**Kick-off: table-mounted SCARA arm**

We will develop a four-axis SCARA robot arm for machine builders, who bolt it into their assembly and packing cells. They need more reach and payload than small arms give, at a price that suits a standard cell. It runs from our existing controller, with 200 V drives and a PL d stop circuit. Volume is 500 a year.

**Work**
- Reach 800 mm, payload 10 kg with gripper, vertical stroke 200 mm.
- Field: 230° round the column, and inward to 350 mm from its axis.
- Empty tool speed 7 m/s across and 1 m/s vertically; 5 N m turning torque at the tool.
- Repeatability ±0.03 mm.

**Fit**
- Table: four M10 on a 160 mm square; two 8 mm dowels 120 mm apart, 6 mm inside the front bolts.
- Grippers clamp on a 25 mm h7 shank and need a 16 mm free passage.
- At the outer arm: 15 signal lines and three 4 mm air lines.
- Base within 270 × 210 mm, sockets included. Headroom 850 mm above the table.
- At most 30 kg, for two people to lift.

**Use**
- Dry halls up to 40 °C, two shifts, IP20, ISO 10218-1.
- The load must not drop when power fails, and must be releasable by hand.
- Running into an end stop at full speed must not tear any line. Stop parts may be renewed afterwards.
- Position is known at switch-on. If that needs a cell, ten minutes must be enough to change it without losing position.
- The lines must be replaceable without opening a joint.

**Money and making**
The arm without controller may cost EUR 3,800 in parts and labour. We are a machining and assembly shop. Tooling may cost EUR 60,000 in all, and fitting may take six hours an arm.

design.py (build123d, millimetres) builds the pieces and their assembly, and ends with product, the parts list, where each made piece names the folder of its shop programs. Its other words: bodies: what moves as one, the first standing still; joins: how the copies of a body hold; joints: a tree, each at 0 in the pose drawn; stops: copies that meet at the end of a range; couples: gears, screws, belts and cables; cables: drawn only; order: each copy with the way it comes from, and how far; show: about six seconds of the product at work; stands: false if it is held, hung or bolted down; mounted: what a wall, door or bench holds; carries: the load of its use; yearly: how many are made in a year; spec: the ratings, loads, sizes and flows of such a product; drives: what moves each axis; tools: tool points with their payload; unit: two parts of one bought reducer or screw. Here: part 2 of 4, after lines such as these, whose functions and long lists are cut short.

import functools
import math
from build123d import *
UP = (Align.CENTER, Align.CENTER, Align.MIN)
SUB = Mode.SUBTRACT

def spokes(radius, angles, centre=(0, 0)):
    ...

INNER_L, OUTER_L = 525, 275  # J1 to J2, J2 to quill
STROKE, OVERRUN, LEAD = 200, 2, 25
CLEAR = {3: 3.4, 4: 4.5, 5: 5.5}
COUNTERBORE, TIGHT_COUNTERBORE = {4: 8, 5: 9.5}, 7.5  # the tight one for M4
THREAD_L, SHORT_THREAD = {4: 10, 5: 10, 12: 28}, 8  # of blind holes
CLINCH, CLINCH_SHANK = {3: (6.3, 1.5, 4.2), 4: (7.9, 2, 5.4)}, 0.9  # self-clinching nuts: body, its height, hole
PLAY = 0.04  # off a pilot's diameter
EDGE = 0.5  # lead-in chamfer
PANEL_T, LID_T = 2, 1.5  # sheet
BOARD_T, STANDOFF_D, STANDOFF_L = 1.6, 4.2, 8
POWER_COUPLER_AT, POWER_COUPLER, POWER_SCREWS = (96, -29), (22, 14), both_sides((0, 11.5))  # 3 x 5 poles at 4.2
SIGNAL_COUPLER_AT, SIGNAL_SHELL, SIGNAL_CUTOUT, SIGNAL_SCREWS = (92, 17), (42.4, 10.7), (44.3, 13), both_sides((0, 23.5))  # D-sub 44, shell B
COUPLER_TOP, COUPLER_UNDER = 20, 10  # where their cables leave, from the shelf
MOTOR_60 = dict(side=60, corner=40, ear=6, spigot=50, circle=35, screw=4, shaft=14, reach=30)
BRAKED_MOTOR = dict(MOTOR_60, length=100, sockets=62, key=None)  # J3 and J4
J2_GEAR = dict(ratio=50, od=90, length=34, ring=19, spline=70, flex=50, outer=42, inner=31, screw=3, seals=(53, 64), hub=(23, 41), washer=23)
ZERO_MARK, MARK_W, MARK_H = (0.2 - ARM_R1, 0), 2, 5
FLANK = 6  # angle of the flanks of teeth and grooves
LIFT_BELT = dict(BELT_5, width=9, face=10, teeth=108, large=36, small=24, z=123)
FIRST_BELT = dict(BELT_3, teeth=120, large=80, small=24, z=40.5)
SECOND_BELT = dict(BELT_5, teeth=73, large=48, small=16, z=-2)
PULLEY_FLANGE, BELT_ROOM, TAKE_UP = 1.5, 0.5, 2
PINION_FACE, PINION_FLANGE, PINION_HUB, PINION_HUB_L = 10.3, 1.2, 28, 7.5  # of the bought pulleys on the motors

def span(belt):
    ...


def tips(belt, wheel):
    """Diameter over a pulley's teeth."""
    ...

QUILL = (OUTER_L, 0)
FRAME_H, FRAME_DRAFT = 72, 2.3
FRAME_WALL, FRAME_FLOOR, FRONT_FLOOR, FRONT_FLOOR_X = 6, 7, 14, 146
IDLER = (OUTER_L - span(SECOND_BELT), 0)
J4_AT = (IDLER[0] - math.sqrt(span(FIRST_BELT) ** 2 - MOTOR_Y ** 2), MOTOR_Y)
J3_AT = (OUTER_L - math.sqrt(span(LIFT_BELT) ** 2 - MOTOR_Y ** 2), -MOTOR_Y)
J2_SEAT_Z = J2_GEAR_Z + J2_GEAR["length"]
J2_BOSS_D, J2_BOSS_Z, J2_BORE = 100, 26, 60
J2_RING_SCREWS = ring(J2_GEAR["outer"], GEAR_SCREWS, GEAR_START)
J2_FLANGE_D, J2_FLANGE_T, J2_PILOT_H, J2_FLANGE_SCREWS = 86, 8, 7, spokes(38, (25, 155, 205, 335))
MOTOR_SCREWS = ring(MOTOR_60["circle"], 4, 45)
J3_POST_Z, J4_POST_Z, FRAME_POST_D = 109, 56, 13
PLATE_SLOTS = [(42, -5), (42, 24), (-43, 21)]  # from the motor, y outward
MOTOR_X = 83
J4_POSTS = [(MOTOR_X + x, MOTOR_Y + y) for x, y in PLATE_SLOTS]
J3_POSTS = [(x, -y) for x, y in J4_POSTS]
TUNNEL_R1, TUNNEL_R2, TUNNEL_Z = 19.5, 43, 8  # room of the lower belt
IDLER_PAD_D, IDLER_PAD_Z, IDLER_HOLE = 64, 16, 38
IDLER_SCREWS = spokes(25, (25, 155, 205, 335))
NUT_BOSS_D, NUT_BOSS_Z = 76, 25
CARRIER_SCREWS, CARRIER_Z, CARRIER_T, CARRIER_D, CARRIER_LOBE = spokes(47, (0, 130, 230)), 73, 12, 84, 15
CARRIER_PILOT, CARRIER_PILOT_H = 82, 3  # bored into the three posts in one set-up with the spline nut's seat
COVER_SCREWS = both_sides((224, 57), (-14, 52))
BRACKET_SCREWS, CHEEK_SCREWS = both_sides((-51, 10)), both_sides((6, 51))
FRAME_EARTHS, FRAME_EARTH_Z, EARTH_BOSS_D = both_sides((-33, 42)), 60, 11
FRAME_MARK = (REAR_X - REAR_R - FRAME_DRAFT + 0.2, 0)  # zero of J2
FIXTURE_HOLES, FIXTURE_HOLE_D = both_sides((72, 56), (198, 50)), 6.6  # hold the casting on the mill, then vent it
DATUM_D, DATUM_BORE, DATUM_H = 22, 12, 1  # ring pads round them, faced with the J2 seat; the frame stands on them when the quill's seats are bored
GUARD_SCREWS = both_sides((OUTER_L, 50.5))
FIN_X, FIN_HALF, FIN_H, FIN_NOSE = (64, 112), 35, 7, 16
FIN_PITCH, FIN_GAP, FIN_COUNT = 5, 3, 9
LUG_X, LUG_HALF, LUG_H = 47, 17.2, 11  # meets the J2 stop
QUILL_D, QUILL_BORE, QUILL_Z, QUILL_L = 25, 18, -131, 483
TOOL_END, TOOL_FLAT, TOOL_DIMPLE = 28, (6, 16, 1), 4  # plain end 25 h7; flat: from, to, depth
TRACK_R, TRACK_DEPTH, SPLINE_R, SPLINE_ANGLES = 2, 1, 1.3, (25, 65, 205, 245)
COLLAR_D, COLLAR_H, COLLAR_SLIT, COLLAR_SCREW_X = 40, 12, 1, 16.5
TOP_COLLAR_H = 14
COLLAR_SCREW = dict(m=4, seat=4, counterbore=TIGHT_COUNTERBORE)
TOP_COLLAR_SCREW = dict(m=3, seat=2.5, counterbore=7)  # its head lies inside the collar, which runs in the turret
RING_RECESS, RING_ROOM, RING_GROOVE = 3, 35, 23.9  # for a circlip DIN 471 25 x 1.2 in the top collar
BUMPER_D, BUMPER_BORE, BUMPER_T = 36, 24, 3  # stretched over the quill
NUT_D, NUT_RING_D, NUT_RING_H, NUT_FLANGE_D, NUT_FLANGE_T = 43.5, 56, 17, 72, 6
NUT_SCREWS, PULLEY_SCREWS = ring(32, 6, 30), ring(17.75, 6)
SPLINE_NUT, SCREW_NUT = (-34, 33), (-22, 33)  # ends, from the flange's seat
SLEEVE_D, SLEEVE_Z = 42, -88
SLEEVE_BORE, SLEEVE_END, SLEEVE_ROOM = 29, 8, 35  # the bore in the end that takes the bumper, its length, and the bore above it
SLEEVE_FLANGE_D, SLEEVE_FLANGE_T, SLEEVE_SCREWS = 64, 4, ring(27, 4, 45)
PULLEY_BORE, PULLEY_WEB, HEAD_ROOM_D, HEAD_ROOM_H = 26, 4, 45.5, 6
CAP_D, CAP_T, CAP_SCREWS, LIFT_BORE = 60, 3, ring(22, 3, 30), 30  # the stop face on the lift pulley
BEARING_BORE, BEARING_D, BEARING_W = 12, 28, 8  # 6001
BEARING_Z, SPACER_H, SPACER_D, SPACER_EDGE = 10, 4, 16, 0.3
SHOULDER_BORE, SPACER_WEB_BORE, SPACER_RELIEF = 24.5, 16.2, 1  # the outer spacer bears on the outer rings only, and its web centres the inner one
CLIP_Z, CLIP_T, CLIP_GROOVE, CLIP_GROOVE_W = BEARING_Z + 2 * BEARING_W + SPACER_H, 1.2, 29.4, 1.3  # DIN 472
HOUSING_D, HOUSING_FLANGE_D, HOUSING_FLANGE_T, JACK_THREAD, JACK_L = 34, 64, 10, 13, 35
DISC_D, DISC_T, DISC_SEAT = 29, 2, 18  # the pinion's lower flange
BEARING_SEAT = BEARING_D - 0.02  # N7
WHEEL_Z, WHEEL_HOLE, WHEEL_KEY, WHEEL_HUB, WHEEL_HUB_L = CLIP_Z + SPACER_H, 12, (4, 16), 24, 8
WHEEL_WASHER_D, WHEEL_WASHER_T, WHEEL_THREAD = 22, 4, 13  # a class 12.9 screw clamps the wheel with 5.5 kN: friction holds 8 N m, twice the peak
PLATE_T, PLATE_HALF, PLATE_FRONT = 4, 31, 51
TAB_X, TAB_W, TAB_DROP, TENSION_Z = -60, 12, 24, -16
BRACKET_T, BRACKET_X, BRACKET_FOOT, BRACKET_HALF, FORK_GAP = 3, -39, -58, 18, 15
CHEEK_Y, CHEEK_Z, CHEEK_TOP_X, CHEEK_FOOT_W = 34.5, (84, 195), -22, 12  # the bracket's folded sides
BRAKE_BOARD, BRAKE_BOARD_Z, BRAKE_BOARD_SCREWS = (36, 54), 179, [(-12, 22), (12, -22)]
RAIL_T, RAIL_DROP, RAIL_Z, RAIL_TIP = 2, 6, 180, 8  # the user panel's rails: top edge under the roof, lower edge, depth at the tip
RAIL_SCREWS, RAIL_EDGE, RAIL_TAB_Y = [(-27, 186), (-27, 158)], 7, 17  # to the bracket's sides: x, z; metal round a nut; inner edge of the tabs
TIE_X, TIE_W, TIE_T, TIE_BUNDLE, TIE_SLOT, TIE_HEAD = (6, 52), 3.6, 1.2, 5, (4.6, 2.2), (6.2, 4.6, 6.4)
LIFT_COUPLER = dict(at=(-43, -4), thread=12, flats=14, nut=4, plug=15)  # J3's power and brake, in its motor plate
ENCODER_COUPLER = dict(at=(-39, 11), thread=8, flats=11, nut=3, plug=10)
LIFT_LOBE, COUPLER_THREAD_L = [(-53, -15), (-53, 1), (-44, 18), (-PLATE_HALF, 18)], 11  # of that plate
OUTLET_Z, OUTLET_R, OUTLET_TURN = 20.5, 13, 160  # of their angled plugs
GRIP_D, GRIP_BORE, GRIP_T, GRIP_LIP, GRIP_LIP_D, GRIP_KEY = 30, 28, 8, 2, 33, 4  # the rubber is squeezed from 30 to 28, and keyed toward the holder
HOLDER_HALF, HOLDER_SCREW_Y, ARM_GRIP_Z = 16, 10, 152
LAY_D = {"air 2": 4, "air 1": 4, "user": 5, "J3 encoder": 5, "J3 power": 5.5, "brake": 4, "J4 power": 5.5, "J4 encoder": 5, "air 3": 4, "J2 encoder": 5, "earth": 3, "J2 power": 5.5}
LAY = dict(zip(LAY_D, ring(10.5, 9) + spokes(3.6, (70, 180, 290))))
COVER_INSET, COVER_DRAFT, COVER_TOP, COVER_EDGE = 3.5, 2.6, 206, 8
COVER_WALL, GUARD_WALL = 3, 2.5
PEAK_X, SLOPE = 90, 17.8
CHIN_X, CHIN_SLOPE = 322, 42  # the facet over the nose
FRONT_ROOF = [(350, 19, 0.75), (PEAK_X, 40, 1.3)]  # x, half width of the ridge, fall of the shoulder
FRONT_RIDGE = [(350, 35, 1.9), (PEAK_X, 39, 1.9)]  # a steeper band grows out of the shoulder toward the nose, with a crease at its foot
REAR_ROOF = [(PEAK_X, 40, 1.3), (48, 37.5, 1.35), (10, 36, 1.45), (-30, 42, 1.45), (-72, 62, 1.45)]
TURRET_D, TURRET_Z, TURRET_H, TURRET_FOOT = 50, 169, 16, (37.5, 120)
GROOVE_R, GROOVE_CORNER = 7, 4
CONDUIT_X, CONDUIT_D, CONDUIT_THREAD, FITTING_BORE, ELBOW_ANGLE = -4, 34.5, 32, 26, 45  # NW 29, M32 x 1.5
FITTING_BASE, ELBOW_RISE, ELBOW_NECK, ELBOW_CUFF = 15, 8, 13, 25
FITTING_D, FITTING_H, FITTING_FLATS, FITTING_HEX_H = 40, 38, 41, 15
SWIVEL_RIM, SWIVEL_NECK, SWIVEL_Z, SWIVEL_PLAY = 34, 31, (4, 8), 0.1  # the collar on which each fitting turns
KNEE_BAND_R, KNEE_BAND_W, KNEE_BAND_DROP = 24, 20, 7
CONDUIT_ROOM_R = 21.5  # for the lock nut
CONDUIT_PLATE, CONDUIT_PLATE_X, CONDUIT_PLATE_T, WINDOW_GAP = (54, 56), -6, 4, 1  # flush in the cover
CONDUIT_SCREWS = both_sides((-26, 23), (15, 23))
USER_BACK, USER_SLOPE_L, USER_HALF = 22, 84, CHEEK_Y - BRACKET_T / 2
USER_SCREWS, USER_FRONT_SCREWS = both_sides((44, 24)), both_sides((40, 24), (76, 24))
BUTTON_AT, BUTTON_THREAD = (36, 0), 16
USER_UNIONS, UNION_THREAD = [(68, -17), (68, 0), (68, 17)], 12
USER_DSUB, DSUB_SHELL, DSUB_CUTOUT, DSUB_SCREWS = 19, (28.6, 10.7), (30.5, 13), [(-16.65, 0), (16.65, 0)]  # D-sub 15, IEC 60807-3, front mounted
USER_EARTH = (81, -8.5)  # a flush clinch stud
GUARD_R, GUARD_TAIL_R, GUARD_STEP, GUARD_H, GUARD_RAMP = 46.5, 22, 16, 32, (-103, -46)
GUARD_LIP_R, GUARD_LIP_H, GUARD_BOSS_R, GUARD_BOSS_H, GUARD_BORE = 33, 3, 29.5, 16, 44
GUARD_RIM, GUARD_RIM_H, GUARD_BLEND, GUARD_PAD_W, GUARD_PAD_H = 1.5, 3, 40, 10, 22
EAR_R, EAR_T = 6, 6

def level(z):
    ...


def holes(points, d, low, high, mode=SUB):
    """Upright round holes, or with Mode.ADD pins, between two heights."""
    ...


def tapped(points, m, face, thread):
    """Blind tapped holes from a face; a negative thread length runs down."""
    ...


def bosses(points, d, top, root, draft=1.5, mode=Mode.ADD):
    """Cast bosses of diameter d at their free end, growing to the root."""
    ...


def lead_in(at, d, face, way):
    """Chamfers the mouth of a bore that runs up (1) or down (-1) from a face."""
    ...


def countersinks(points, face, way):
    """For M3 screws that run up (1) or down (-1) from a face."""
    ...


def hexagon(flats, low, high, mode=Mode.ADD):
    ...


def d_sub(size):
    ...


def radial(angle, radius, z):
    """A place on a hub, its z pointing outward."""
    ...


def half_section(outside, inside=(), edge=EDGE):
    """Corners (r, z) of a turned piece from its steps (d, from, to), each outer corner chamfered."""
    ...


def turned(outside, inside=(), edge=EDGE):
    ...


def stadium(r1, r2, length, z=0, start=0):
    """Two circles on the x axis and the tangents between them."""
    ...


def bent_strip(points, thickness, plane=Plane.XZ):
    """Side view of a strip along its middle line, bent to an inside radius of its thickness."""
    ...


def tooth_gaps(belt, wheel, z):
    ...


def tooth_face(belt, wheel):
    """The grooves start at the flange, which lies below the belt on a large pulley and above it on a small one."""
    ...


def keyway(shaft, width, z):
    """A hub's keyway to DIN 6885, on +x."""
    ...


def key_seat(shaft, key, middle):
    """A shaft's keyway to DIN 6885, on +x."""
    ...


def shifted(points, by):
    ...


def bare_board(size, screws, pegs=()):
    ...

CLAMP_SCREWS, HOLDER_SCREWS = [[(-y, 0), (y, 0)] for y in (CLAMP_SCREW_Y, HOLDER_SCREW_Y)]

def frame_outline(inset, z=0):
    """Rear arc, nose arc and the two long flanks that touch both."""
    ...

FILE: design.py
def wall_boss(at, toward, d, top):
    """A boss that a web of its own width ties to the wall."""
    with BuildPart() as boss:
        with BuildSketch(level(top)):
            with Locations(Location(at, toward)), Locations((15, 0)):
                SlotCenterToCenter(30, d)
        extrude(amount=2 - top, taper=-1.5)
    return boss.part


def tunnel_outline(inset, z):
    return stadium(TUNNEL_R1 - inset, TUNNEL_R2 - inset, OUTER_L - IDLER[0], z, IDLER[0])


CARRIER_POSTS = shifted(CARRIER_SCREWS, QUILL)


@functools.cache
def frame_casting():
    """The frame with its floor, bosses and posts, before any cut."""
    with BuildPart() as room:
        loft([frame_outline(FRAME_WALL + 1.5, FRAME_FLOOR), frame_outline(FRAME_WALL - 0.1, FRAME_H + 4)], ruled=True)
        fillet(room.edges().group_by(Axis.Z)[0], 4)
        with BuildSketch(Plane.XZ):
            Polygon((FRONT_FLOOR_X - 12, 0), (400, 0), (400, FRONT_FLOOR), (FRONT_FLOOR_X, FRONT_FLOOR), align=None)
        extrude(amount=90, both=True, mode=SUB)
        for x, y in COVER_SCREWS:
            add(wall_boss((x, y), math.copysign(90, y), FRAME_POST_D, FRAME_H), mode=SUB)
        add(wall_boss(CARRIER_POSTS[0], 0, CARRIER_LOBE - 1, FRAME_H - 6), mode=SUB)
        for x, y in BRACKET_SCREWS:
            add(wall_boss((x, y), 180, 10, FRAME_H), mode=SUB)
        for x, y in CHEEK_SCREWS:
            add(wall_boss((x, y), math.copysign(90, y), 10, FRAME_H), mode=SUB)
        for x, y in FRAME_EARTHS:
            add(wall_boss((x, y), math.copysign(125, y), EARTH_BOSS_D, FRAME_EARTH_Z), mode=SUB)
        for x, y in J4_POSTS[1:] + J3_POSTS[1:]:
            add(wall_boss((x, y), math.copysign(90, y), FRAME_POST_D - 4, J4_POST_Z - 8 if x > MOTOR_X else J2_BOSS_Z - 2), mode=SUB)
    with BuildPart() as frame:
        loft([frame_outline(-FRAME_DRAFT, 0), frame_outline(0, FRAME_H)], ruled=True)
        add(room.part, mode=SUB)
        bosses([(0, 0)], J2_BOSS_D, J2_BOSS_Z, 2)
        bosses([IDLER], IDLER_PAD_D, IDLER_PAD_Z, 2)
        bosses([QUILL], NUT_BOSS_D, NUT_BOSS_Z, 2)
        bosses(J3_POSTS, FRAME_POST_D, J3_POST_Z, 2, 1.2)
        bosses(J4_POSTS, FRAME_POST_D, J4_POST_Z, 2, 1.2)
        bosses(CARRIER_POSTS, CARRIER_LOBE, CARRIER_Z, 2, 1.2)
        for post, (x, y) in zip(CARRIER_POSTS, CARRIER_SCREWS):  # webs from the posts to the nut's boss
            add(wall_boss(post, math.degrees(math.atan2(-y, -x)), CARRIER_LOBE, NUT_BOSS_Z))
        loft([tunnel_outline(0, 0), tunnel_outline(0.3, TUNNEL_Z)], ruled=True, mode=SUB)
        with BuildSketch(Plane.XZ):  # cooling pad under the J3 and J4 motors
            Polygon((FIN_X[0] - 0.5, 0), (FIN_X[0], -FIN_H), (FIN_X[1], -FIN_H), (FIN_X[1] + FIN_NOSE, 0), align=None)
        extrude(amount=FIN_HALF, both=True)
        with BuildSketch():  # stop lug
            with Locations(((LUG_X + FIN_X[0] + 1) / 2, 0)):
                RectangleRounded(FIN_X[0] + 1 - LUG_X, 2 * LUG_HALF, 2)
        extrude(amount=-LUG_H, taper=2)
        bosses(FIXTURE_HOLES, DATUM_D, -DATUM_H, 0, 5)
        bosses(FIXTURE_HOLES, DATUM_BORE, 0, -DATUM_H, 5, mode=SUB)
    return frame.part


FIN_SLOTS = [FIN_X[0] + 4.5 + k * FIN_PITCH for k in range(FIN_COUNT)]


def make_outer_frame():
    with BuildPart() as frame:
        add(frame_casting())
        with Locations(*[(x, 0, -FIN_H) for x in FIN_SLOTS]):
            Box(FIN_GAP, 2 * FIN_HALF + 2, FIN_H - 1, align=UP, mode=SUB)
        holes([(0, 0)], J2_GEAR["od"], 0, J2_SEAT_Z)
        holes([(0, 0)], J2_BORE, 0, J2_BOSS_Z)
        holes([IDLER], IDLER_HOLE, 0, IDLER_PAD_Z)
        holes([QUILL], NUT_RING_D, 0, NUT_BOSS_Z)
        holes([QUILL], CARRIER_PILOT, CARRIER_Z - CARRIER_PILOT_H - 1, CARRIER_Z)
        lead_in(QUILL, CARRIER_PILOT, CARRIER_Z, -1)
        lead_in((0, 0), J2_GEAR["od"], 0, 1)
        lead_in((0, 0), J2_BORE, J2_BOSS_Z, -1)
        lead_in(QUILL, NUT_RING_D, NUT_BOSS_Z, -1)
        holes(FIXTURE_HOLES, FIXTURE_HOLE_D, -DATUM_H, FRONT_FLOOR + 1)
        holes(J2_RING_SCREWS, 3, J2_SEAT_Z, J2_BOSS_Z)
        holes(J2_FLANGE_SCREWS, 4, J2_SEAT_Z, J2_BOSS_Z)
        holes(shifted(IDLER_SCREWS, IDLER), 4, 0, IDLER_PAD_Z)
        holes(shifted(NUT_SCREWS, QUILL), 4, 0, NUT_BOSS_Z)
        tapped(J3_POSTS, 4, J3_POST_Z, -THREAD_L[4])
        tapped(J4_POSTS, 4, J4_POST_Z, -THREAD_L[4])
        tapped(CARRIER_POSTS, 5, CARRIER_Z, -THREAD_L[5])
        tapped(COVER_SCREWS + BRACKET_SCREWS + CHEEK_SCREWS, 4, FRAME_H, -THREAD_L[4])
        tapped(GUARD_SCREWS, 4, 0, SHORT_THREAD)
        tapped(FRAME_EARTHS, 4, FRAME_EARTH_Z, -THREAD_L[4])
        holes([FRAME_MARK], MARK_W, 0, MARK_H)
    return frame.part


def roof_z(x):
    return COVER_TOP - max(x - PEAK_X, 0) * math.tan(math.radians(SLOPE))


def roof_section(x, ridge, fall, wall):
    """Across the cover: a flat top between two sloping shoulders."""
    top = roof_z(x) - wall / (math.cos(math.radians(SLOPE)) if x > PEAK_X else 1)
    ridge -= wall * math.tan(math.atan(fall) / 2)
    eave = top - fall * (95 - ridge)
    with BuildSketch(Plane.YZ.offset(x)) as section:
        Polygon((-95, -10), (95, -10), (95, eave), (ridge, top), (-ridge, top), (-95, eave), align=None)
        fillet(section.vertices().sort_by(Axis.Y)[-2:], COVER_EDGE - wall)
    return section.sketch


@functools.cache
def cover_body(wall=0):
    """The cover's outside, or with a wall the room in it."""
    low, high = FRAME_H - bool(wall), COVER_TOP + 4
    with BuildPart() as roof:
        for rows in (FRONT_ROOF, FRONT_RIDGE):
            loft([roof_section(*row, wall) for row in rows], ruled=True)
        loft([roof_section(*row, wall) for row in REAR_ROOF])
        with BuildSketch(Plane.XZ):
            x, z, fall = CHIN_X - wall / 2, roof_z(CHIN_X) - wall, math.tan(math.radians(CHIN_SLOPE))
            Polygon((x - 10, z + 10 * fall), (x + 40, z - 40 * fall), (x + 40, z + 10 * fall), align=None)
        extrude(amount=100, both=True, mode=SUB)
    with BuildPart() as body:
        loft([frame_outline(COVER_INSET + wall, low), frame_outline(COVER_INSET + COVER_DRAFT + wall, high)], ruled=True)
        add(roof.part, mode=Mode.INTERSECT)
        with BuildSketch(Plane((OUTER_L, 0, 0), x_dir=(1, 0, 0), z_dir=(0, -1, 0))):  # turret
            r, top = TURRET_D / 2, TURRET_Z + TURRET_H
            if wall:
                Polygon((0, TURRET_FOOT[1] - 2), (TURRET_FOOT[0] - wall, TURRET_FOOT[1] - 2), (r - 2.4, TURRET_Z - 2), (r - 2.7, top), (0, top), align=None)
            else:
                Polygon((0, TURRET_FOOT[1]), TURRET_FOOT, (r + 0.8, TURRET_Z), (r, TURRET_Z), (r - 0.3, top), (0, top), align=None)
        revolve(axis=Axis((OUTER_L, 0, 0), (0, 0, 1)))
        floor = low - 1 if wall else FRAME_H + COVER_WALL
        with BuildSketch(level(floor)):  # screw grooves
            with Locations(*[(x, y + math.copysign(12, y)) for x, y in COVER_SCREWS]):
                RectangleRounded(2 * (GROOVE_R + wall), 24 + 2 * (GROOVE_R + wall), GROOVE_CORNER + wall)
        extrude(amount=high - floor, taper=-1.05, mode=SUB)
    return body.part


USER_SLOPE = Plane((PEAK_X, 0, COVER_TOP), x_dir=(math.cos(math.radians(SLOPE)), 0, -math.sin(math.radians(SLOPE))), z_dir=(math.sin(math.radians(SLOPE)), 0, math.cos(math.radians(SLOPE))))


def conduit_plate_outline(gap=0):
    with BuildSketch() as outline:
        with Locations((CONDUIT_PLATE_X, 0)):
            RectangleRounded(CONDUIT_PLATE[0] + 2 * gap, CONDUIT_PLATE[1] + 2 * gap, 4 + gap)
    return outline.sketch


def cover_windows():
    """One opening round conduit plate and user panel, so that the cover carries no line and lifts over both, and over the elbow when that points forward; and the screw holes."""
    with BuildPart() as windows:
        with BuildSketch(level(TURRET_Z)):
            add(conduit_plate_outline(WINDOW_GAP))
            with Locations((USER_BACK - WINDOW_GAP, 0)):
                Rectangle(CONDUIT_PLATE[0] / 2, CONDUIT_PLATE[1] + 2 * WINDOW_GAP)
                RectangleRounded(USER_TIP.X - USER_BACK + 2.3 * WINDOW_GAP, 2 * (USER_HALF + WINDOW_GAP), 4, align=(Align.MIN, Align.CENTER))
        extrude(amount=COVER_TOP + 1 - TURRET_Z)
        holes(COVER_SCREWS, CLEAR[4], FRAME_H - 1, FRAME_H + COVER_WALL + 1, Mode.ADD)
    return windows.part


def make_cover():
    with BuildPart() as cover:
        add(cover_body())
        add(cover_body(COVER_WALL), mode=SUB)
        add(cover_windows(), mode=SUB)
    return cover.part


USER_TIP = USER_SLOPE.from_local_coords((USER_SLOPE_L, 0, LID_T / 2))
USER_STRIP = [(USER_BACK, COVER_TOP + LID_T / 2), (PEAK_X + LID_T / 2 * math.tan(math.radians(SLOPE / 2)), COVER_TOP + LID_T / 2), (USER_TIP.X, USER_TIP.Z)]
USER_SOCKET_SCREWS = [(USER_DSUB, y) for y, _ in DSUB_SCREWS]


def make_user_panel():
    with BuildPart() as panel:
        extrude(bent_strip(USER_STRIP, LID_T), USER_HALF, both=True)
        short = [e for e in panel.edges() if abs(e.length - LID_T) < 0.01 and abs(e.center().X - PEAK_X) > 20]
        fillet(short, 4)
        for points, d in (([BUTTON_AT], BUTTON_THREAD + 0.3), (USER_UNIONS, UNION_THREAD + 0.4), (USER_SCREWS, CLEAR[3]), ([USER_EARTH], 4)):
            holes(points, d, COVER_TOP, COVER_TOP + LID_T)
        with Locations(USER_SLOPE):
            holes(USER_FRONT_SCREWS, CLEAR[3], 0, LID_T)
            holes(USER_SOCKET_SCREWS, 3.2, 0, LID_T)
        with BuildSketch(USER_SLOPE):
            with Locations((USER_DSUB, 0)):
                add(d_sub(DSUB_CUTOUT), rotation=90)
        extrude(amount=LID_T, mode=SUB)
    return panel.part


def rail_face(side):
    """The face of a rail that lies on the bracket, seen from -y; side is 1 for the left rail and -1 for the right."""
    return Plane.XZ.offset(-side * USER_HALF)


def rail_tabs(side):
    """The planes of a rail's two tabs, and the panel's screws in them."""
    return [(plane, [(x, y) for x, y in screws if y * side > 0]) for plane, screws in ((level(COVER_TOP), USER_SCREWS), (USER_SLOPE, USER_FRONT_SCREWS))]


def panel_rail(side):
    """One of two that carry the user panel from the harness bracket, and to which the leads are tied."""
    (back, _), (_, low) = RAIL_SCREWS
    tip = [USER_SLOPE.from_local_coords((USER_FRONT_SCREWS[-1][0] + RAIL_EDGE, 0, -drop)) for drop in (RAIL_DROP + RAIL_TIP, RAIL_DROP)]
    peak = PEAK_X - RAIL_DROP * math.tan(math.radians(SLOPE / 2))
    with BuildPart() as rail:
        with BuildSketch(rail_face(side)) as web:
            Polygon((back - RAIL_EDGE, low - RAIL_EDGE), (back + RAIL_EDGE, low - RAIL_EDGE), (back + 2.5 * RAIL_EDGE, RAIL_Z), (peak, RAIL_Z), *[(p.X, p.Z) for p in tip],
                    (peak, COVER_TOP - RAIL_DROP), (back - RAIL_EDGE, COVER_TOP - RAIL_DROP), align=None)
            fillet([v for v in web.vertices() if v.X < 0], 4)
            with Locations(*[(x, RAIL_Z + TIE_BUNDLE + TIE_SLOT[1] / 2) for x in TIE_X]):
                Rectangle(*TIE_SLOT, mode=SUB)
            with Locations(*RAIL_SCREWS):
                Circle(CLINCH[4][2] / 2, mode=SUB)
        extrude(amount=side * RAIL_T)
        for plane, screws in rail_tabs(side):
            start, end, y = screws[0][0] - RAIL_EDGE, screws[-1][0] + RAIL_EDGE, side * (USER_HALF - RAIL_T / 2)
            across = Plane(Location(plane) * Location(Plane.YZ.offset(start)))
            extrude(bent_strip([(y, -RAIL_DROP), (y, -RAIL_T / 2), (side * RAIL_TAB_Y, -RAIL_T / 2)], RAIL_T, across), end - start, dir=plane.x_dir)
            with Locations(plane):
                holes(screws, CLINCH[3][2], -RAIL_T, 0)
    return rail.part


def make_left_rail():
    return panel_rail(1)


def make_right_rail():
    return panel_rail(-1)


def make_conduit_plate():
    with BuildPart() as plate:
        extrude(conduit_plate_outline(), CONDUIT_PLATE_T, dir=(0, 0, 1))
        holes([(CONDUIT_X, 0)], CONDUIT_THREAD + 0.4, 0, CONDUIT_PLATE_T)
        holes(CONDUIT_SCREWS, CLEAR[3], 0, CONDUIT_PLATE_T)
    return plate.part


BRACKET_TOP, BRACKET_NOSE, FORK_HALF = COVER_TOP - CONDUIT_PLATE_T, CONDUIT_PLATE_X + CONDUIT_PLATE[0] / 2, CONDUIT_PLATE[1] / 2
BRACKET_STRIP = [(BRACKET_FOOT, FRAME_H + BRACKET_T / 2), (BRACKET_X, FRAME_H + BRACKET_T / 2), (BRACKET_X, BRACKET_TOP - BRACKET_T / 2), (BRACKET_NOSE, BRACKET_TOP - BRACKET_T / 2)]
BRACKET_BACK = Plane.YZ.offset(BRACKET_X - BRACKET_T / 2)
BRACKET_LEG = Plane((BRACKET_X - BRACKET_T / 2, 0, BRAKE_BOARD_Z), x_dir=(0, 0, 1), z_dir=(1, 0, 0))
BRACKET_HOLDER_SCREWS = [(y, ARM_GRIP_Z + GRIP_T / 2) for y, _ in HOLDER_SCREWS]


def bracket_fork():
    """The whole bracket from above, from its foot to the fork."""
    root = BRACKET_X + 2.5 * BRACKET_T
    with BuildSketch() as fork:
        Polygon((BRACKET_FOOT, -BRACKET_HALF), (root, -BRACKET_HALF), (root, -FORK_HALF), (BRACKET_NOSE, -FORK_HALF), (BRACKET_NOSE, FORK_HALF),
                (root, FORK_HALF), (root, BRACKET_HALF), (BRACKET_FOOT, BRACKET_HALF), align=None)
        fillet([v for v in fork.vertices() if abs(v.Y) > BRACKET_HALF + 1 or v.X < root - 1], 4)
        with Locations((CONDUIT_X, 0)):
            Circle(CONDUIT_ROOM_R, mode=SUB)
            Rectangle(50, 2 * FORK_GAP, align=(Align.MIN, Align.CENTER), mode=SUB)
    return fork.sketch


def bracket_cheek():
    """One side of the bracket with its foot: it braces the leg against the conduit's pull."""
    (x, y), half, (low, high) = CHEEK_SCREWS[0], CHEEK_FOOT_W / 2, CHEEK_Z
    with BuildPart() as foot:
        middle = FRAME_H + BRACKET_T / 2
        extrude(bent_strip([(CHEEK_Y, low), (CHEEK_Y, middle), (y + half, middle)], BRACKET_T, Plane.YZ.offset(x)), half, both=True)
        with BuildSketch():
            SlotCenterPoint((x, 0), (x, y), CHEEK_FOOT_W)
        extrude(amount=low, mode=Mode.INTERSECT)
    with BuildPart() as cheek:
        extrude(bent_strip([(BRACKET_X, 0), (BRACKET_X, CHEEK_Y), (x + half, CHEEK_Y)], BRACKET_T, level(low)), high - low, dir=(0, 0, 1))
        with BuildSketch(Plane.XZ):
            Polygon((x + half, low), (x + half, high), (CHEEK_TOP_X, high), align=None)
        extrude(amount=y, both=True, mode=SUB)
        add(foot.part)
    return cheek.part


def make_harness_bracket():
    with BuildPart() as bracket:
        extrude(bent_strip(BRACKET_STRIP, BRACKET_T), FORK_HALF, both=True)
        extrude(bracket_fork(), COVER_TOP, dir=(0, 0, 1), mode=Mode.INTERSECT)
        mirror(add(bracket_cheek()), Plane.XZ)
        holes(BRACKET_SCREWS + CHEEK_SCREWS, CLEAR[4], FRAME_H, FRAME_H + BRACKET_T)
        holes(CONDUIT_SCREWS, 3, BRACKET_TOP - BRACKET_T, BRACKET_TOP)
        with Locations(BRACKET_LEG):
            holes(BRAKE_BOARD_SCREWS, STANDOFF_D, 0, BRACKET_T)
        with Locations(BRACKET_BACK):
            holes(BRACKET_HOLDER_SCREWS, CLEAR[4], 0, BRACKET_T)
        with Locations(Plane.XZ):
            holes(RAIL_SCREWS, CLEAR[4], -CHEEK_Y - BRACKET_T, CHEEK_Y + BRACKET_T)
    return bracket.part


def make_brake_board():
    return bare_board(BRAKE_BOARD, BRAKE_BOARD_SCREWS)


@functools.cache
def guard_body(wall=0):
    """The guard's outside, or with a wall the room in it; origin on the quill."""
    tail = OUTER_L - IDLER[0]
    step, floor = wall - GUARD_STEP, wall - GUARD_H
    with BuildPart() as body:
        bands = [(0, bool(wall), 0.5, step), (1.3, step, 1.8, floor)]
        for top_inset, top, low_inset, low in bands:
            loft([stadium(GUARD_TAIL_R - wall - inset, GUARD_R - wall - inset, tail, z, -tail) for inset, z in ((top_inset, top), (low_inset, low))], ruled=True)
        with BuildSketch(Plane.XZ) as ramp:  # to the tail
            Polygon((-130, step), (GUARD_RAMP[0], step), (GUARD_RAMP[1], floor), (0, floor), (0, floor - 5), (-130, floor - 5), align=None)
            fillet(ramp.vertices().sort_by_distance((GUARD_RAMP[1], floor))[0], GUARD_BLEND - wall)
        extrude(amount=60, both=True, mode=SUB)
        bosses([(0, 0)], 2 * (GUARD_LIP_R - wall), floor - GUARD_LIP_H, floor + 1, 2)
        bosses([(0, 0)], 2 * (GUARD_BOSS_R - wall) - 0.4, floor - GUARD_BOSS_H, floor, 1.5)
        if not wall:
            with BuildSketch():
                SlotCenterToCenter(2 * GUARD_SCREWS[0][1], 2 * EAR_R, rotation=90)
            extrude(amount=-EAR_T, taper=2)
            extrude(stadium(GUARD_TAIL_R + GUARD_RIM, GUARD_R + GUARD_RIM, tail, 0, -tail), GUARD_RIM_H, dir=(0, 0, -1), taper=2)
            with BuildSketch(level(floor)):  # pad and zero mark of J4
                with Locations((GUARD_R - 3, 0)):
                    Rectangle(5, GUARD_PAD_W)
            extrude(amount=GUARD_PAD_H, taper=-1)
            with Locations((GUARD_R - 0.2, 0, floor)):
                Cone(1.3, 0.9, GUARD_PAD_H, align=UP, mode=SUB)
    return body.part


def guard_holes():
    with BuildPart() as pins:
        holes([(0, 0)], GUARD_BORE, -GUARD_H - GUARD_BOSS_H, -GUARD_H, Mode.ADD)
        holes([(0, y) for _, y in GUARD_SCREWS], CLEAR[4], -EAR_T, 0, Mode.ADD)
    return pins.part


def make_guard():
    with BuildPart() as guard:
        add(guard_body())
        add(guard_body(GUARD_WALL), mode=SUB)
        add(guard_holes(), mode=SUB)
    return guard.part


# ======== Quill
def make_quill():
    """Lead and spline tracks run out through the top end, over which the nuts go on."""
    with BuildSketch() as section:
        Circle(QUILL_D / 2 - 0.005)
        with PolarLocations(QUILL_D / 2 + 4 * TRACK_R - TRACK_DEPTH, 2):
            Circle(4 * TRACK_R, mode=SUB)
    with BuildPart() as quill:
        turns = (QUILL_L - TOOL_END) // LEAD
        low = QUILL_L - turns * LEAD
        one_turn = Solid.extrude_linear_with_rotation(section.face(), (0, 0, 0), (0, 0, LEAD), 360)
        with Locations(*[(0, 0, low + k * LEAD) for k in range(turns)]):
            add(one_turn)
        holes([(0, 0)], QUILL_D - 0.01, 0, low, Mode.ADD)
        holes(spokes(QUILL_D / 2 + 0.5, SPLINE_ANGLES), 2 * SPLINE_R, low + 1, QUILL_L)
        with BuildSketch(level(QUILL_L - RING_RECESS)):
            Circle(QUILL_D)
            Circle(RING_GROOVE / 2, mode=SUB)
        extrude(amount=CLIP_GROOVE_W, mode=SUB)
        holes([(0, 0)], QUILL_BORE, 0, QUILL_L)
        with Locations((QUILL_D / 2 - TOOL_FLAT[2], 0, TOOL_FLAT[0])):
            Box(3, 20, TOOL_FLAT[1] - TOOL_FLAT[0], align=(Align.MIN, Align.CENTER, Align.MIN), mode=SUB)
        with Locations(radial(90, QUILL_D / 2, sum(TOOL_FLAT[:2]) / 2)):  # for a set screw's point
            bosses([(0, 0)], 0.4, 0.2 - TOOL_DIMPLE / 2, 0, 45, mode=SUB)
    return quill.part


def make_nut(ends, face, splined):
    """The turning part of a nut, tapped at one end for its pulley."""
    with BuildPart() as nut:
        race = NUT_D + 4
        revolve(turned([(NUT_D - PLAY, ends[0], -12), (race, -12, 2), (NUT_D - PLAY, 2, ends[1])], [(QUILL_D + 0.05, *ends)]), Axis.Z)
        if splined:  # the rows of balls
            holes(spokes(QUILL_D / 2 + 0.5, SPLINE_ANGLES), 2 * SPLINE_R - 0.08, ends[0] + 4, ends[1] - 4, Mode.ADD)
        holes(PULLEY_SCREWS, 5, face - SHORT_THREAD, face + SHORT_THREAD)
    return nut.part


def make_nut_ring():
    """The flanged outer ring of a nut's own bearing."""
    with BuildPart() as outer:
        bore = [(NUT_D + 1, -NUT_RING_H, -12.04), (NUT_D + 4.06, -12.04, 2.04), (NUT_D + 1, 2.04, NUT_FLANGE_T)]
        revolve(turned([(NUT_RING_D - PLAY, -NUT_RING_H, 0), (NUT_FLANGE_D, 0, NUT_FLANGE_T)], bore), Axis.Z)
        holes(NUT_SCREWS, CLEAR[4], 0, NUT_FLANGE_T)
    return outer.part


COLLAR = [(COLLAR_D, 0, COLLAR_H)], [(QUILL_D, 0, COLLAR_H)]
TOP_COLLAR = [(COLLAR_D, 0, TOP_COLLAR_H)], [(QUILL_D, 0, TOP_COLLAR_H - RING_RECESS), (RING_ROOM, TOP_COLLAR_H - RING_RECESS, TOP_COLLAR_H)]


def collar_seat(screw):
    """Where the head of the clamp screw bears."""
    return Plane((COLLAR_SCREW_X, screw["seat"], COLLAR_H / 2), x_dir=(1, 0, 0), z_dir=(0, 1, 0))


def slit_collar(steps, screw, edge=EDGE):
    with BuildPart() as collar:
        revolve(turned(*steps, edge), Axis.Z)
        Box(COLLAR_D, COLLAR_SLIT, TOP_COLLAR_H, align=(Align.MIN, Align.CENTER, Align.MIN), mode=SUB)
        with Locations(collar_seat(screw)):
            holes([(0, 0)], screw["counterbore"], 0, 20)
            holes([(0, 0)], CLEAR[screw["m"]], -screw["seat"], 0)
            holes([(0, 0)], screw["m"], -25, 0)
    return collar.part


def make_collar():
    return slit_collar(COLLAR, COLLAR_SCREW)


def make_top_collar():
    """It lies against a circlip, so that a falling load can't push it off the quill."""
    return slit_collar(TOP_COLLAR, TOP_COLLAR_SCREW, SPACER_EDGE)


def make_bumper():
    with BuildPart() as bumper:
        Cylinder(BUMPER_D / 2, BUMPER_T, align=UP)
        Hole(BUMPER_BORE / 2)
    return bumper.part


CARRIER_SPIGOT = CARRIER_PILOT - PLAY / 2


def carrier_outline():
    with BuildSketch() as outline:
        Circle(CARRIER_D / 2)
        for x, y in CARRIER_SCREWS:
            SlotCenterPoint((x / 2, y / 2), (x, y), CARRIER_LOBE + 1)
        fillet([v for v in outline.vertices() if abs(math.hypot(v.X, v.Y) - CARRIER_D / 2) < 0.01 and min(math.dist((v.X, v.Y), p) for p in CARRIER_SCREWS) < 15], 7)
    return outline.sketch

def make_nut_carrier():
    with BuildPart() as carrier:
        extrude(carrier_outline(), CARRIER_T, dir=(0, 0, 1))
        holes([(0, 0)], CARRIER_SPIGOT, -CARRIER_PILOT_H, 0, Mode.ADD)
        holes([(0, 0)], NUT_RING_D, -CARRIER_PILOT_H, CARRIER_T)
        lead_in((0, 0), NUT_RING_D, CARRIER_T, -1)
        holes(NUT_SCREWS, 4, -CARRIER_PILOT_H, CARRIER_T)
        holes(CARRIER_SCREWS, CLEAR[5], 0, CARRIER_T)
    return carrier.part


# ======== Belt drives: heights are those in the outer arm. Every pulley has a flange below its belt, and every small one a second above.
SCREW_NUT_Z = CARRIER_Z + CARRIER_T
LIFT_FACE, ROLL_FACE = SCREW_NUT_Z + SCREW_NUT[1], NUT_BOSS_Z + SPLINE_NUT[0]
LIFT_TEETH, FIRST_TEETH, SECOND_TEETH = [tooth_face(belt, "large") for belt in (LIFT_BELT, FIRST_BELT, SECOND_BELT)]
SHAFT_TEETH = tooth_face(SECOND_BELT, "small")
LIFT_SCREW_SEAT, ROLL_SCREW_SEAT = LIFT_FACE + PULLEY_WEB, ROLL_FACE - PULLEY_WEB
SLEEVE_SEAT, CAP_Z, DISC_Z = ROLL_SCREW_SEAT - HEAD_ROOM_H, LIFT_TEETH[1], SECOND_TEETH[0]
HOUSING_TOP, WHEEL_TOP = IDLER_PAD_Z + HOUSING_FLANGE_T, FIRST_TEETH[1] + WHEEL_HUB_L

LIFT_PULLEY = ([(tips(LIFT_BELT, "large") + 4, LIFT_FACE - PULLEY_WEB, LIFT_TEETH[0]), (tips(LIFT_BELT, "large"), *LIFT_TEETH)],
               [(NUT_D, LIFT_FACE - PULLEY_WEB, LIFT_FACE), (PULLEY_BORE, LIFT_FACE, LIFT_SCREW_SEAT), (LIFT_BORE, LIFT_SCREW_SEAT, CAP_Z)])
MIDDLE_WHEEL = [(tips(FIRST_BELT, "large") + 4, WHEEL_Z, FIRST_TEETH[0]), (tips(FIRST_BELT, "large"), *FIRST_TEETH), (WHEEL_HUB, FIRST_TEETH[1], WHEEL_TOP)], [(BEARING_BORE, WHEEL_Z, WHEEL_TOP)]
WHEEL_WASHER = [(WHEEL_WASHER_D, 0, WHEEL_WASHER_T)], [(CLEAR[4], 0, WHEEL_WASHER_T)]
MIDDLE_SHAFT = ([(DISC_SEAT, DISC_Z, SHAFT_TEETH[0]), (tips(SECOND_BELT, "small"), *SHAFT_TEETH), (DISC_D, SHAFT_TEETH[1], SHAFT_TEETH[1] + PULLEY_FLANGE),
                 (SPACER_D, SHAFT_TEETH[1] + PULLEY_FLANGE, BEARING_Z), (BEARING_BORE, BEARING_Z, CLIP_Z), (BEARING_BORE - 0.02, CLIP_Z, WHEEL_TOP - 0.5)], [])
MIDDLE_HOUSING = ([(HOUSING_D, BEARING_Z - 1.5, IDLER_PAD_Z), (HOUSING_FLANGE_D, IDLER_PAD_Z, HOUSING_TOP), (HOUSING_D, HOUSING_TOP, CLIP_Z + 3)],
                  [(SHOULDER_BORE, BEARING_Z - 1.5, BEARING_Z), (BEARING_SEAT, BEARING_Z, CLIP_Z + 3)])
SPACER = [(SPACER_D, 0, SPACER_H)], [(BEARING_BORE + 0.1, 0, SPACER_H)]
OUTER_SPACER = ([(BEARING_D - 0.1, 0, SPACER_H)],
                [(SHOULDER_BORE, 0, SPACER_RELIEF), (SPACER_WEB_BORE, SPACER_RELIEF, SPACER_H - SPACER_RELIEF), (SHOULDER_BORE, SPACER_H - SPACER_RELIEF, SPACER_H)])
ROLL_PULLEY = ([(SLEEVE_FLANGE_D + 6, SLEEVE_SEAT - 2, SECOND_TEETH[0] - PULLEY_FLANGE), (tips(SECOND_BELT, "large") + 5, SECOND_TEETH[0] - PULLEY_FLANGE, SECOND_TEETH[0]), (tips(SECOND_BELT, "large"), *SECOND_TEETH)],
               [(SLEEVE_FLANGE_D, SLEEVE_SEAT - 2, SLEEVE_SEAT), (HEAD_ROOM_D, SLEEVE_SEAT, ROLL_SCREW_SEAT), (PULLEY_BORE, ROLL_SCREW_SEAT, ROLL_FACE), (NUT_D, ROLL_FACE, SECOND_TEETH[1])])
SLEEVE = ([(SLEEVE_D, SLEEVE_Z, SLEEVE_SEAT - SLEEVE_FLANGE_T), (SLEEVE_FLANGE_D - PLAY, SLEEVE_SEAT - SLEEVE_FLANGE_T, SLEEVE_SEAT)],
          [(SLEEVE_BORE, SLEEVE_Z, SLEEVE_Z + SLEEVE_END), (SLEEVE_ROOM, SLEEVE_Z + SLEEVE_END, SLEEVE_SEAT)])
WHEEL_KEY_Z = WHEEL_Z + WHEEL_KEY[1] / 2 + 1
SET_SCREW_Z = PINION_FACE / 2 + PINION_FLANGE + PINION_HUB_L / 2  # above the belt's middle
LIFT_SET, ROLL_SET = (0, 90), (0, -90)  # toward the shaft's two flats
JACK = radial(0, HOUSING_FLANGE_D / 2, IDLER_PAD_Z + HOUSING_FLANGE_T / 2)  # its bolt bears on the spline nut's boss and tensions the second belt


def make_lift_pulley():
    with BuildPart() as pulley:
        revolve(turned(*LIFT_PULLEY), Axis.Z)
        extrude(tooth_gaps(LIFT_BELT, "large", LIFT_TEETH[0]), LIFT_BELT["face"], dir=(0, 0, 1), mode=SUB)
        holes(PULLEY_SCREWS, CLEAR[5], LIFT_FACE, LIFT_SCREW_SEAT)
        holes(PULLEY_SCREWS, COUNTERBORE[5], LIFT_SCREW_SEAT, CAP_Z)
        tapped(CAP_SCREWS, 3, CAP_Z, -SHORT_THREAD)
    return pulley.part


def make_stop_cap():
    """The flat face that the upper bumper lands on, and the lift belt's upper flange."""
    with BuildPart() as cap:
        Cylinder(CAP_D / 2, CAP_T, align=UP)
        Hole(PULLEY_BORE / 2)
        holes(CAP_SCREWS, CLEAR[3], 0, CAP_T)
        countersinks(CAP_SCREWS, CAP_T, -1)
    return cap.part


def make_pinion(belt, set_screws):
    """A bought pulley with two flanges, its hub up; origin in the middle of the belt."""
    outside, half = tips(belt, "small"), PINION_FACE / 2
    rim = half + PINION_FLANGE
    steps = [(outside + 4, -rim, -half), (outside, -half, half), (outside + 4, half, rim), (PINION_HUB, rim, rim + PINION_HUB_L)]
    with BuildPart() as pulley:
        revolve(turned(steps, [(BRAKED_MOTOR["shaft"], -rim, rim + PINION_HUB_L)], SPACER_EDGE), Axis.Z)
        extrude(tooth_gaps(belt, "small", -half), PINION_FACE, dir=(0, 0, 1), mode=SUB)
        with Locations(*[radial(a, 0, SET_SCREW_Z) for a in set_screws]):
            holes([(0, 0)], 4, 0, PINION_HUB)
    return pulley.part


def make_middle_wheel():
    """A bought pulley with one flange, its hub up."""
    with BuildPart() as wheel:
        revolve(turned(*MIDDLE_WHEEL), Axis.Z)
        extrude(tooth_gaps(FIRST_BELT, "large", FIRST_TEETH[0]), FIRST_BELT["face"], dir=(0, 0, 1), mode=SUB)
        extrude(keyway(BEARING_BORE, WHEEL_KEY[0], WHEEL_Z), WHEEL_TOP - WHEEL_Z, mode=SUB)
        holes(IDLER_SCREWS, WHEEL_HOLE, WHEEL_Z, WHEEL_TOP)  # a key reaches the housing's screws through these
    return wheel.part


def make_wheel_washer():
    with BuildPart() as washer:
        revolve(turned(*WHEEL_WASHER, SPACER_EDGE), Axis.Z)
    return washer.part


def make_middle_shaft():
    with BuildPart() as shaft:
        revolve(turned(*MIDDLE_SHAFT), Axis.Z)
        extrude(tooth_gaps(SECOND_BELT, "small", SHAFT_TEETH[0]), SECOND_BELT["face"], dir=(0, 0, 1), mode=SUB)
        extrude(key_seat(BEARING_BORE, WHEEL_KEY, WHEEL_KEY_Z), 5, mode=SUB)
        tapped([(0, 0)], 4, WHEEL_TOP - 0.5, -WHEEL_THREAD)
        tapped([(0, 0)], 3, DISC_Z, SHORT_THREAD)
    return shaft.part


def make_pinion_flange():
    with BuildPart() as disc:
        Cylinder(DISC_D / 2, DISC_T, align=UP)
        Hole(CLEAR[3] / 2)
        countersinks([(0, 0)], DISC_T, -1)
    return disc.part


def take_up_slots(points):
    with BuildSketch() as slots:
        with Locations(*points):
            SlotCenterToCenter(2 * TAKE_UP, CLEAR[4])
    return slots.sketch


def make_middle_housing():
    with BuildPart() as housing:
        revolve(turned(*MIDDLE_HOUSING), Axis.Z)
        holes([(0, 0)], CLIP_GROOVE, CLIP_Z, CLIP_Z + CLIP_GROOVE_W)
        extrude(take_up_slots(IDLER_SCREWS), HOUSING_TOP, mode=SUB)
        with Locations(JACK):
            tapped([(0, 0)], 4, 0, -JACK_THREAD)
    return housing.part


def make_spacer():
    with BuildPart() as spacer:
        revolve(turned(*SPACER, SPACER_EDGE), Axis.Z)
    return spacer.part


def make_outer_spacer():
    """As long as the inner spacer: the upper bearing is pressed home on it by its outer ring, and the pair runs without preload."""
    with BuildPart() as spacer:
        revolve(turned(*OUTER_SPACER, SPACER_EDGE), Axis.Z)
    return spacer.part


def make_roll_pulley():
    with BuildPart() as pulley:
        revolve(turned(*ROLL_PULLEY), Axis.Z)
        extrude(tooth_gaps(SECOND_BELT, "large", SECOND_TEETH[0]), SECOND_BELT["face"], dir=(0, 0, 1), mode=SUB)
        holes(PULLEY_SCREWS, CLEAR[5], ROLL_SCREW_SEAT, ROLL_FACE)
        tapped(SLEEVE_SCREWS, 4, SLEEVE_SEAT, SHORT_THREAD)
    return pulley.part


def make_stop_sleeve():
    with BuildPart() as sleeve:
        revolve(turned(*SLEEVE), Axis.Z)
        holes(SLEEVE_SCREWS, CLEAR[4], SLEEVE_SEAT - SLEEVE_FLANGE_T, SLEEVE_SEAT)
    return sleeve.part


def belt_run(belt):
    """Pitch radii, the slant of the runs and their length."""
    r1, r2 = [belt[wheel] * belt["pitch"] / math.tau for wheel in ("large", "small")]
    slant = math.asin((r1 - r2) / span(belt))
    return r1, r2, slant, span(belt) * math.cos(slant)


def on_belt(belt, s, out):
    """The point s along the pitch line, clockwise from where it leaves the large pulley, and so far outside it."""
    r1, r2, a, run = belt_run(belt)
    s, wrap, c = s % (belt["pitch"] * belt["teeth"]), r2 * (math.pi - 2 * a), span(belt)
    if s < run:
        return (r1 + out) * math.sin(a) + s * math.cos(a), (r1 + out) * math.cos(a) - s * math.sin(a)
    if s < run + wrap:
        t = math.pi / 2 - a - (s - run) / r2
        return c + (r2 + out) * math.cos(t), (r2 + out) * math.sin(t)
    s -= run + wrap
    if s < run:
        return c + (r2 + out) * math.sin(a) - s * math.cos(a), -(r2 + out) * math.cos(a) - s * math.sin(a)
    t = a - math.pi / 2 - (s - run) / r1
    return (r1 + out) * math.cos(t), (r1 + out) * math.sin(t)


def mesh(belt, large_at, small_at, large_turn=0):
    """The belt's heading, where its first tooth lies, and the turn of the small pulley that meshes with it."""
    r1, r2, slant, run = belt_run(belt)
    heading = math.atan2(small_at[1] - large_at[1], small_at[0] - large_at[0])
    leave = heading + math.pi / 2 - slant
    first = (leave - math.radians(large_turn)) * r1 % belt["pitch"]
    return math.degrees(heading), first, math.remainder(math.degrees(leave - (first - run) / r2), 360 / belt["small"])


LIFT_MESH, SECOND_MESH = mesh(LIFT_BELT, QUILL, J3_AT), mesh(SECOND_BELT, QUILL, IDLER)
FIRST_MESH = mesh(FIRST_BELT, IDLER, J4_AT, SECOND_MESH[2])


def belt_tooth(belt, s):
    """Root, flank, crest, flank and root of the tooth at s; it keeps its round form where the belt bends."""
    (radius, height), flank = belt["tooth"], math.radians(FLANK)
    foot = Vector(on_belt(belt, s, -belt["line"]))
    inward = Vector(on_belt(belt, s, -belt["line"] - 1)) - foot
    along, centre = inward.rotate(Axis.Z, 90), foot + inward * (height - radius)
    ends = [centre + (inward * math.sin(flank) + along * side * math.cos(flank)) * radius for side in (-1, 1)]
    roots = [Vector(on_belt(belt, s + side * 1.05 * radius, -belt["line"])) for side in (-1, 1)]
    return roots[0], ends[0], centre + inward * radius, ends[1], roots[1]


def make_belt(belt, first):
    r1, r2, *_ = belt_run(belt)
    teeth = [belt_tooth(belt, first + k * belt["pitch"]) for k in range(belt["teeth"])]
    inside = [edge for (a, b, c, d, e), (after, *_) in zip(teeth, teeth[1:] + teeth[:1])
              for edge in (Edge.make_line(a, b), Edge.make_three_point_arc(b, c, d), Edge.make_line(d, e), Edge.make_line(e, after))]
    with BuildPart() as band:
        with BuildSketch():
            add(stadium(r1 + belt["back"], r2 + belt["back"], span(belt)))
            add(Face(Wire(inside)), mode=SUB)
        extrude(amount=belt["width"] / 2, both=True)
    return band.part


def plate_outline(side, tail):
    """A motor plate from above, its tab running to x = tail; side is 1 for J4 and -1 for J3, whose plate has a lobe for the motor's two couplers."""
    tab_y = PLATE_SLOTS[2][1]
    lobe = [(x, -y) for x, y in LIFT_LOBE] if side < 0 else [(-PLATE_HALF, tab_y - TAB_W / 2)]
    corners = [(-PLATE_HALF, -PLATE_HALF), (PLATE_HALF, -PLATE_HALF), (PLATE_FRONT, -13), (PLATE_FRONT, PLATE_HALF), (-PLATE_HALF, PLATE_HALF),
               (-PLATE_HALF - 4, tab_y + TAB_W / 2), (tail, tab_y + TAB_W / 2), (tail, tab_y - TAB_W / 2), *lobe]
    with BuildSketch() as outline:
        Polygon(*[(x, side * y) for x, y in corners][::side], align=None)
        fillet([v for v in outline.vertices() if v.X > tail + 1 and (v.X, v.Y) != LIFT_LOBE[0]], 2)
        Circle(MOTOR_60["spigot"] / 2 + 0.1, mode=SUB)
        add(take_up_slots([(x, side * y) for x, y in PLATE_SLOTS]), mode=SUB)
        for coupler in (LIFT_COUPLER, ENCODER_COUPLER) if side < 0 else ():
            with Locations(coupler["at"]):
                Circle(coupler["thread"] / 2 + 0.2, mode=SUB)
    return outline.sketch


def tension_place(side):
    return Plane((TAB_X - PLATE_T / 2, side * PLATE_SLOTS[2][1], TENSION_Z), x_dir=(0, 1, 0), z_dir=(-1, 0, 0))


PLATE_STRIP = [(PLATE_FRONT + 1, PLATE_T / 2), (TAB_X, PLATE_T / 2), (TAB_X, -TAB_DROP)]


def motor_plate(side):
    with BuildPart() as plate:
        extrude(bent_strip(PLATE_STRIP, PLATE_T), PLATE_HALF + 1, both=True)
        extrude(plate_outline(side, TAB_X - 5), TAB_DROP + 1, both=True, mode=Mode.INTERSECT)
        holes(MOTOR_SCREWS, 4, 0, PLATE_T)
        with Locations(tension_place(side)):
            holes([(0, 0)], 4, -PLATE_T, 0)
    return plate.part


def make_lift_motor_plate():
    return motor_plate(-1)


def make_roll_motor_plate():
    return motor_plate(1)


# ======== Fittings: origin on the panel's outer face
def make_lock_nut(thread, flats, height):
    with BuildPart() as nut:
        hexagon(flats, 0, height)
        Hole(thread / 2)
    return nut.part


def swivel_socket(top):
    """The bore of a fitting's threaded part, with the groove in which its other part turns."""
    low, high = SWIVEL_Z
    return [(FITTING_BORE, -11, low), (SWIVEL_RIM + SWIVEL_PLAY, low, high + SWIVEL_PLAY), (SWIVEL_NECK + SWIVEL_PLAY, high + SWIVEL_PLAY, top)]


def swivel_collar(top):
    low, high = [z + SWIVEL_PLAY / 2 for z in SWIVEL_Z]
    return [(SWIVEL_RIM, low, high), (SWIVEL_NECK, high, top + SWIVEL_PLAY)]


def make_straight_fitting():
    with BuildPart() as fitting:
        hexagon(FITTING_FLATS, 0, FITTING_HEX_H)
        Hole(FITTING_D / 2 - 1)
        revolve(turned([(CONDUIT_THREAD, -11, 0), (FITTING_D - 1, 0, FITTING_HEX_H)], swivel_socket(FITTING_HEX_H)), Axis.Z)
    return fitting.part


def make_conduit_sleeve():
    """The part of the straight fitting that holds the conduit and turns with it."""
    with BuildPart() as sleeve:
        revolve(turned([*swivel_collar(FITTING_HEX_H), (FITTING_D, FITTING_HEX_H + SWIVEL_PLAY, FITTING_H - 3)]), Axis.Z)
        holes([(0, 0)], FITTING_D, FITTING_H - 4, FITTING_H, Mode.ADD)
        fillet(sleeve.edges().sort_by(Axis.Z)[-1], 2)
        holes([(0, 0)], FITTING_BORE, 0, FITTING_H)
        holes([(0, 0)], CONDUIT_D + 0.5, FITTING_H - 20, FITTING_H)
    return sleeve.part


def make_swivel_base():
    with BuildPart() as base:
        revolve(turned([(CONDUIT_THREAD, -11, 0), (FITTING_D + 2, 0, 2), (FITTING_D, 2, FITTING_BASE - 2)], swivel_socket(FITTING_BASE - 2)), Axis.Z)
    return base.part


ELBOW_MOUTH = Location((0, 0, FITTING_BASE + ELBOW_RISE), (0, ELBOW_ANGLE, 0))


def make_swivel_elbow():
    knee = (0, 0, FITTING_BASE + ELBOW_RISE)
    with BuildPart() as elbow:
        revolve(turned([*swivel_collar(FITTING_BASE - 2), (36, FITTING_BASE - 2 + SWIVEL_PLAY, knee[2])]), Axis.Z)
        with Locations(knee):
            Sphere(19, arc_size1=-30, rotation=(0, 0, 90), align=None)
        with BuildSketch(Plane(ELBOW_MOUTH * Rot(90, 0, 0))):
            rim, cuff = ELBOW_NECK + 3, ELBOW_NECK + 4.5
            Polygon(*half_section([(35, 0, ELBOW_NECK), (45, ELBOW_NECK, rim), (42, rim, cuff), (47, cuff, ELBOW_NECK + ELBOW_CUFF)], edge=1.2), align=None)
        revolve(axis=Axis(ELBOW_MOUTH))
        with BuildSketch(Plane.XZ):  # the band over the knee
            with Locations((0, knee[2])):
                Circle(KNEE_BAND_R)
            with Locations((0, knee[2] - KNEE_BAND_DROP)):
                Rectangle(KNEE_BAND_R, 2 * KNEE_BAND_R, align=(Align.MAX, Align.MIN), mode=Mode.INTERSECT)
        extrude(amount=KNEE_BAND_W / 2, both=True)
        holes([(0, 0)], FITTING_BORE, 0, knee[2])
        with Locations(knee):
            Sphere(FITTING_BORE / 2 + 1.5, rotation=(0, 0, 90), mode=SUB)
        with Locations(ELBOW_MOUTH):
            holes([(0, 0)], FITTING_BORE, 0, 50)
            holes([(0, 0)], CONDUIT_D + 0.5, ELBOW_NECK + 6, 50)
    return elbow.part


def make_cable_grip():
    """The rubber insert that takes pull and twist off the lines, as it is before its clamp closes. A lip lies on each side of the clamp."""
    low, high = -GRIP_LIP, GRIP_T + GRIP_LIP
    with BuildPart() as grip:
        revolve(turned([(GRIP_LIP_D, low, 0), (GRIP_D, 0, GRIP_T), (GRIP_LIP_D, GRIP_T, high)]), Axis.Z)
        Box(GRIP_LIP_D / 2 - EDGE, GRIP_KEY, GRIP_T, align=(Align.MAX, Align.CENTER, Align.MIN))
        for line, place in LAY.items():
            holes([place], LAY_D[line], low, high)
    return grip.part


def make_power_coupler():
    """A flanged socket with its keyed plug latched in."""
    long, wide = POWER_COUPLER
    with BuildPart() as coupler:
        Box(long, 2 * POWER_SCREWS[0][1] + 7, 2, align=UP)
        Box(long, wide, 2 * COUPLER_UNDER)
        Box(long - 2, wide - 2, COUPLER_TOP, align=UP)
        with Locations((long / 2, 0, COUPLER_TOP / 2 + 2)):
            Box(4, 6, COUPLER_TOP / 2)
        holes(POWER_SCREWS, 3.2, 0, 2)
    return coupler.part


def make_signal_coupler():
    """D-sub 44 with its plug screwed on."""
    with BuildPart() as coupler:
        with BuildSketch():
            RectangleRounded(12.5, 53, 1)
        extrude(amount=1)
        with BuildSketch(level(-COUPLER_UNDER)):
            add(d_sub(SIGNAL_SHELL), rotation=90)
        extrude(amount=COUPLER_UNDER + COUPLER_TOP)
        holes(SIGNAL_SCREWS, 3.1, 0, 1)
    return coupler.part


def make_round_coupler(coupler):
    """A panel socket with its angled plug screwed on; the cable leaves along +x."""
    plug, head = coupler["plug"], coupler["plug"] - 2
    with BuildPart() as socket:
        revolve(turned([(coupler["thread"], -COUPLER_THREAD_L, 0), (head, 0, 4), (plug, 4, 13), (head, 13, OUTLET_Z + head / 2)]), Axis.Z)
        hexagon(coupler["flats"], 0, 3)
        with Locations(radial(0, 0, OUTLET_Z)):
            Cylinder(head / 2 - 0.6, OUTLET_R, align=UP)
    return socket.part


def coupler_nut(coupler):
    return make_lock_nut(coupler["thread"], coupler["flats"], coupler["nut"])


def make_cable_tie():
    """Drawn round a bundle on the x axis and the edge of a rail, which lies toward +y."""
    wide, high = TIE_BUNDLE + RAIL_T, TIE_BUNDLE
    with BuildPart() as tie:
        with BuildSketch(Plane.YZ):
            with Locations((RAIL_T / 2, 0)):
                RectangleRounded(wide + 2 * TIE_T, high + 2 * TIE_T, TIE_T)
                Rectangle(wide, high, mode=SUB)
        extrude(amount=TIE_W / 2, both=True)
        with Locations((0, (wide + RAIL_T) / 2, 0)):
            Box(*TIE_HEAD, align=(Align.CENTER, Align.MIN, Align.CENTER))
    return tie.part


def make_air_union():
    """Bulkhead union, push-in at both ends for 4 mm tube."""
    with BuildPart() as union:
        revolve(turned([(10, -17, -14), (UNION_THREAD, -14, 0), (9, 0, 5), (12, 5, 7)]), Axis.Z)
        hexagon(14, 0, 3)
        holes([(0, 0)], 3, -17, 7)
        holes([(0, 0)], 4.1, -17, -8)
        holes([(0, 0)], 4.1, -2, 7)
    return union.part


def make_release_button():
    with BuildPart() as button:
        revolve(turned([(12, -24, -14), (BUTTON_THREAD, -14, 0), (22, 0, 2)]), Axis.Z)
        with BuildSketch(Plane.XZ):
            Circle(10.5)
            Rectangle(11, 11, align=(Align.MIN, Align.MIN), mode=Mode.INTERSECT)
        revolve(axis=Axis.Z)
    return button.part


def make_user_socket():
    """D-sub 15 under its dust cap."""
    with BuildPart() as socket:
        with BuildSketch():
            RectangleRounded(39.2, 12.5, 1)
        extrude(amount=1)
        extrude(d_sub(DSUB_SHELL), 7, both=True)
        holes(DSUB_SCREWS, 3.1, 0, 1)
    return socket.part


def make_jack_post():
    """M3 outside; inside 4-40 UNC for the screws of a D-sub plug."""
    with BuildPart() as post:
        hexagon(5, 0, 4.8)
        revolve(turned([(3, -6, 0)], edge=0.2), Axis.Z)
        holes([(0, 0)], 2.85, 0.8, 4.8)
    return post.part
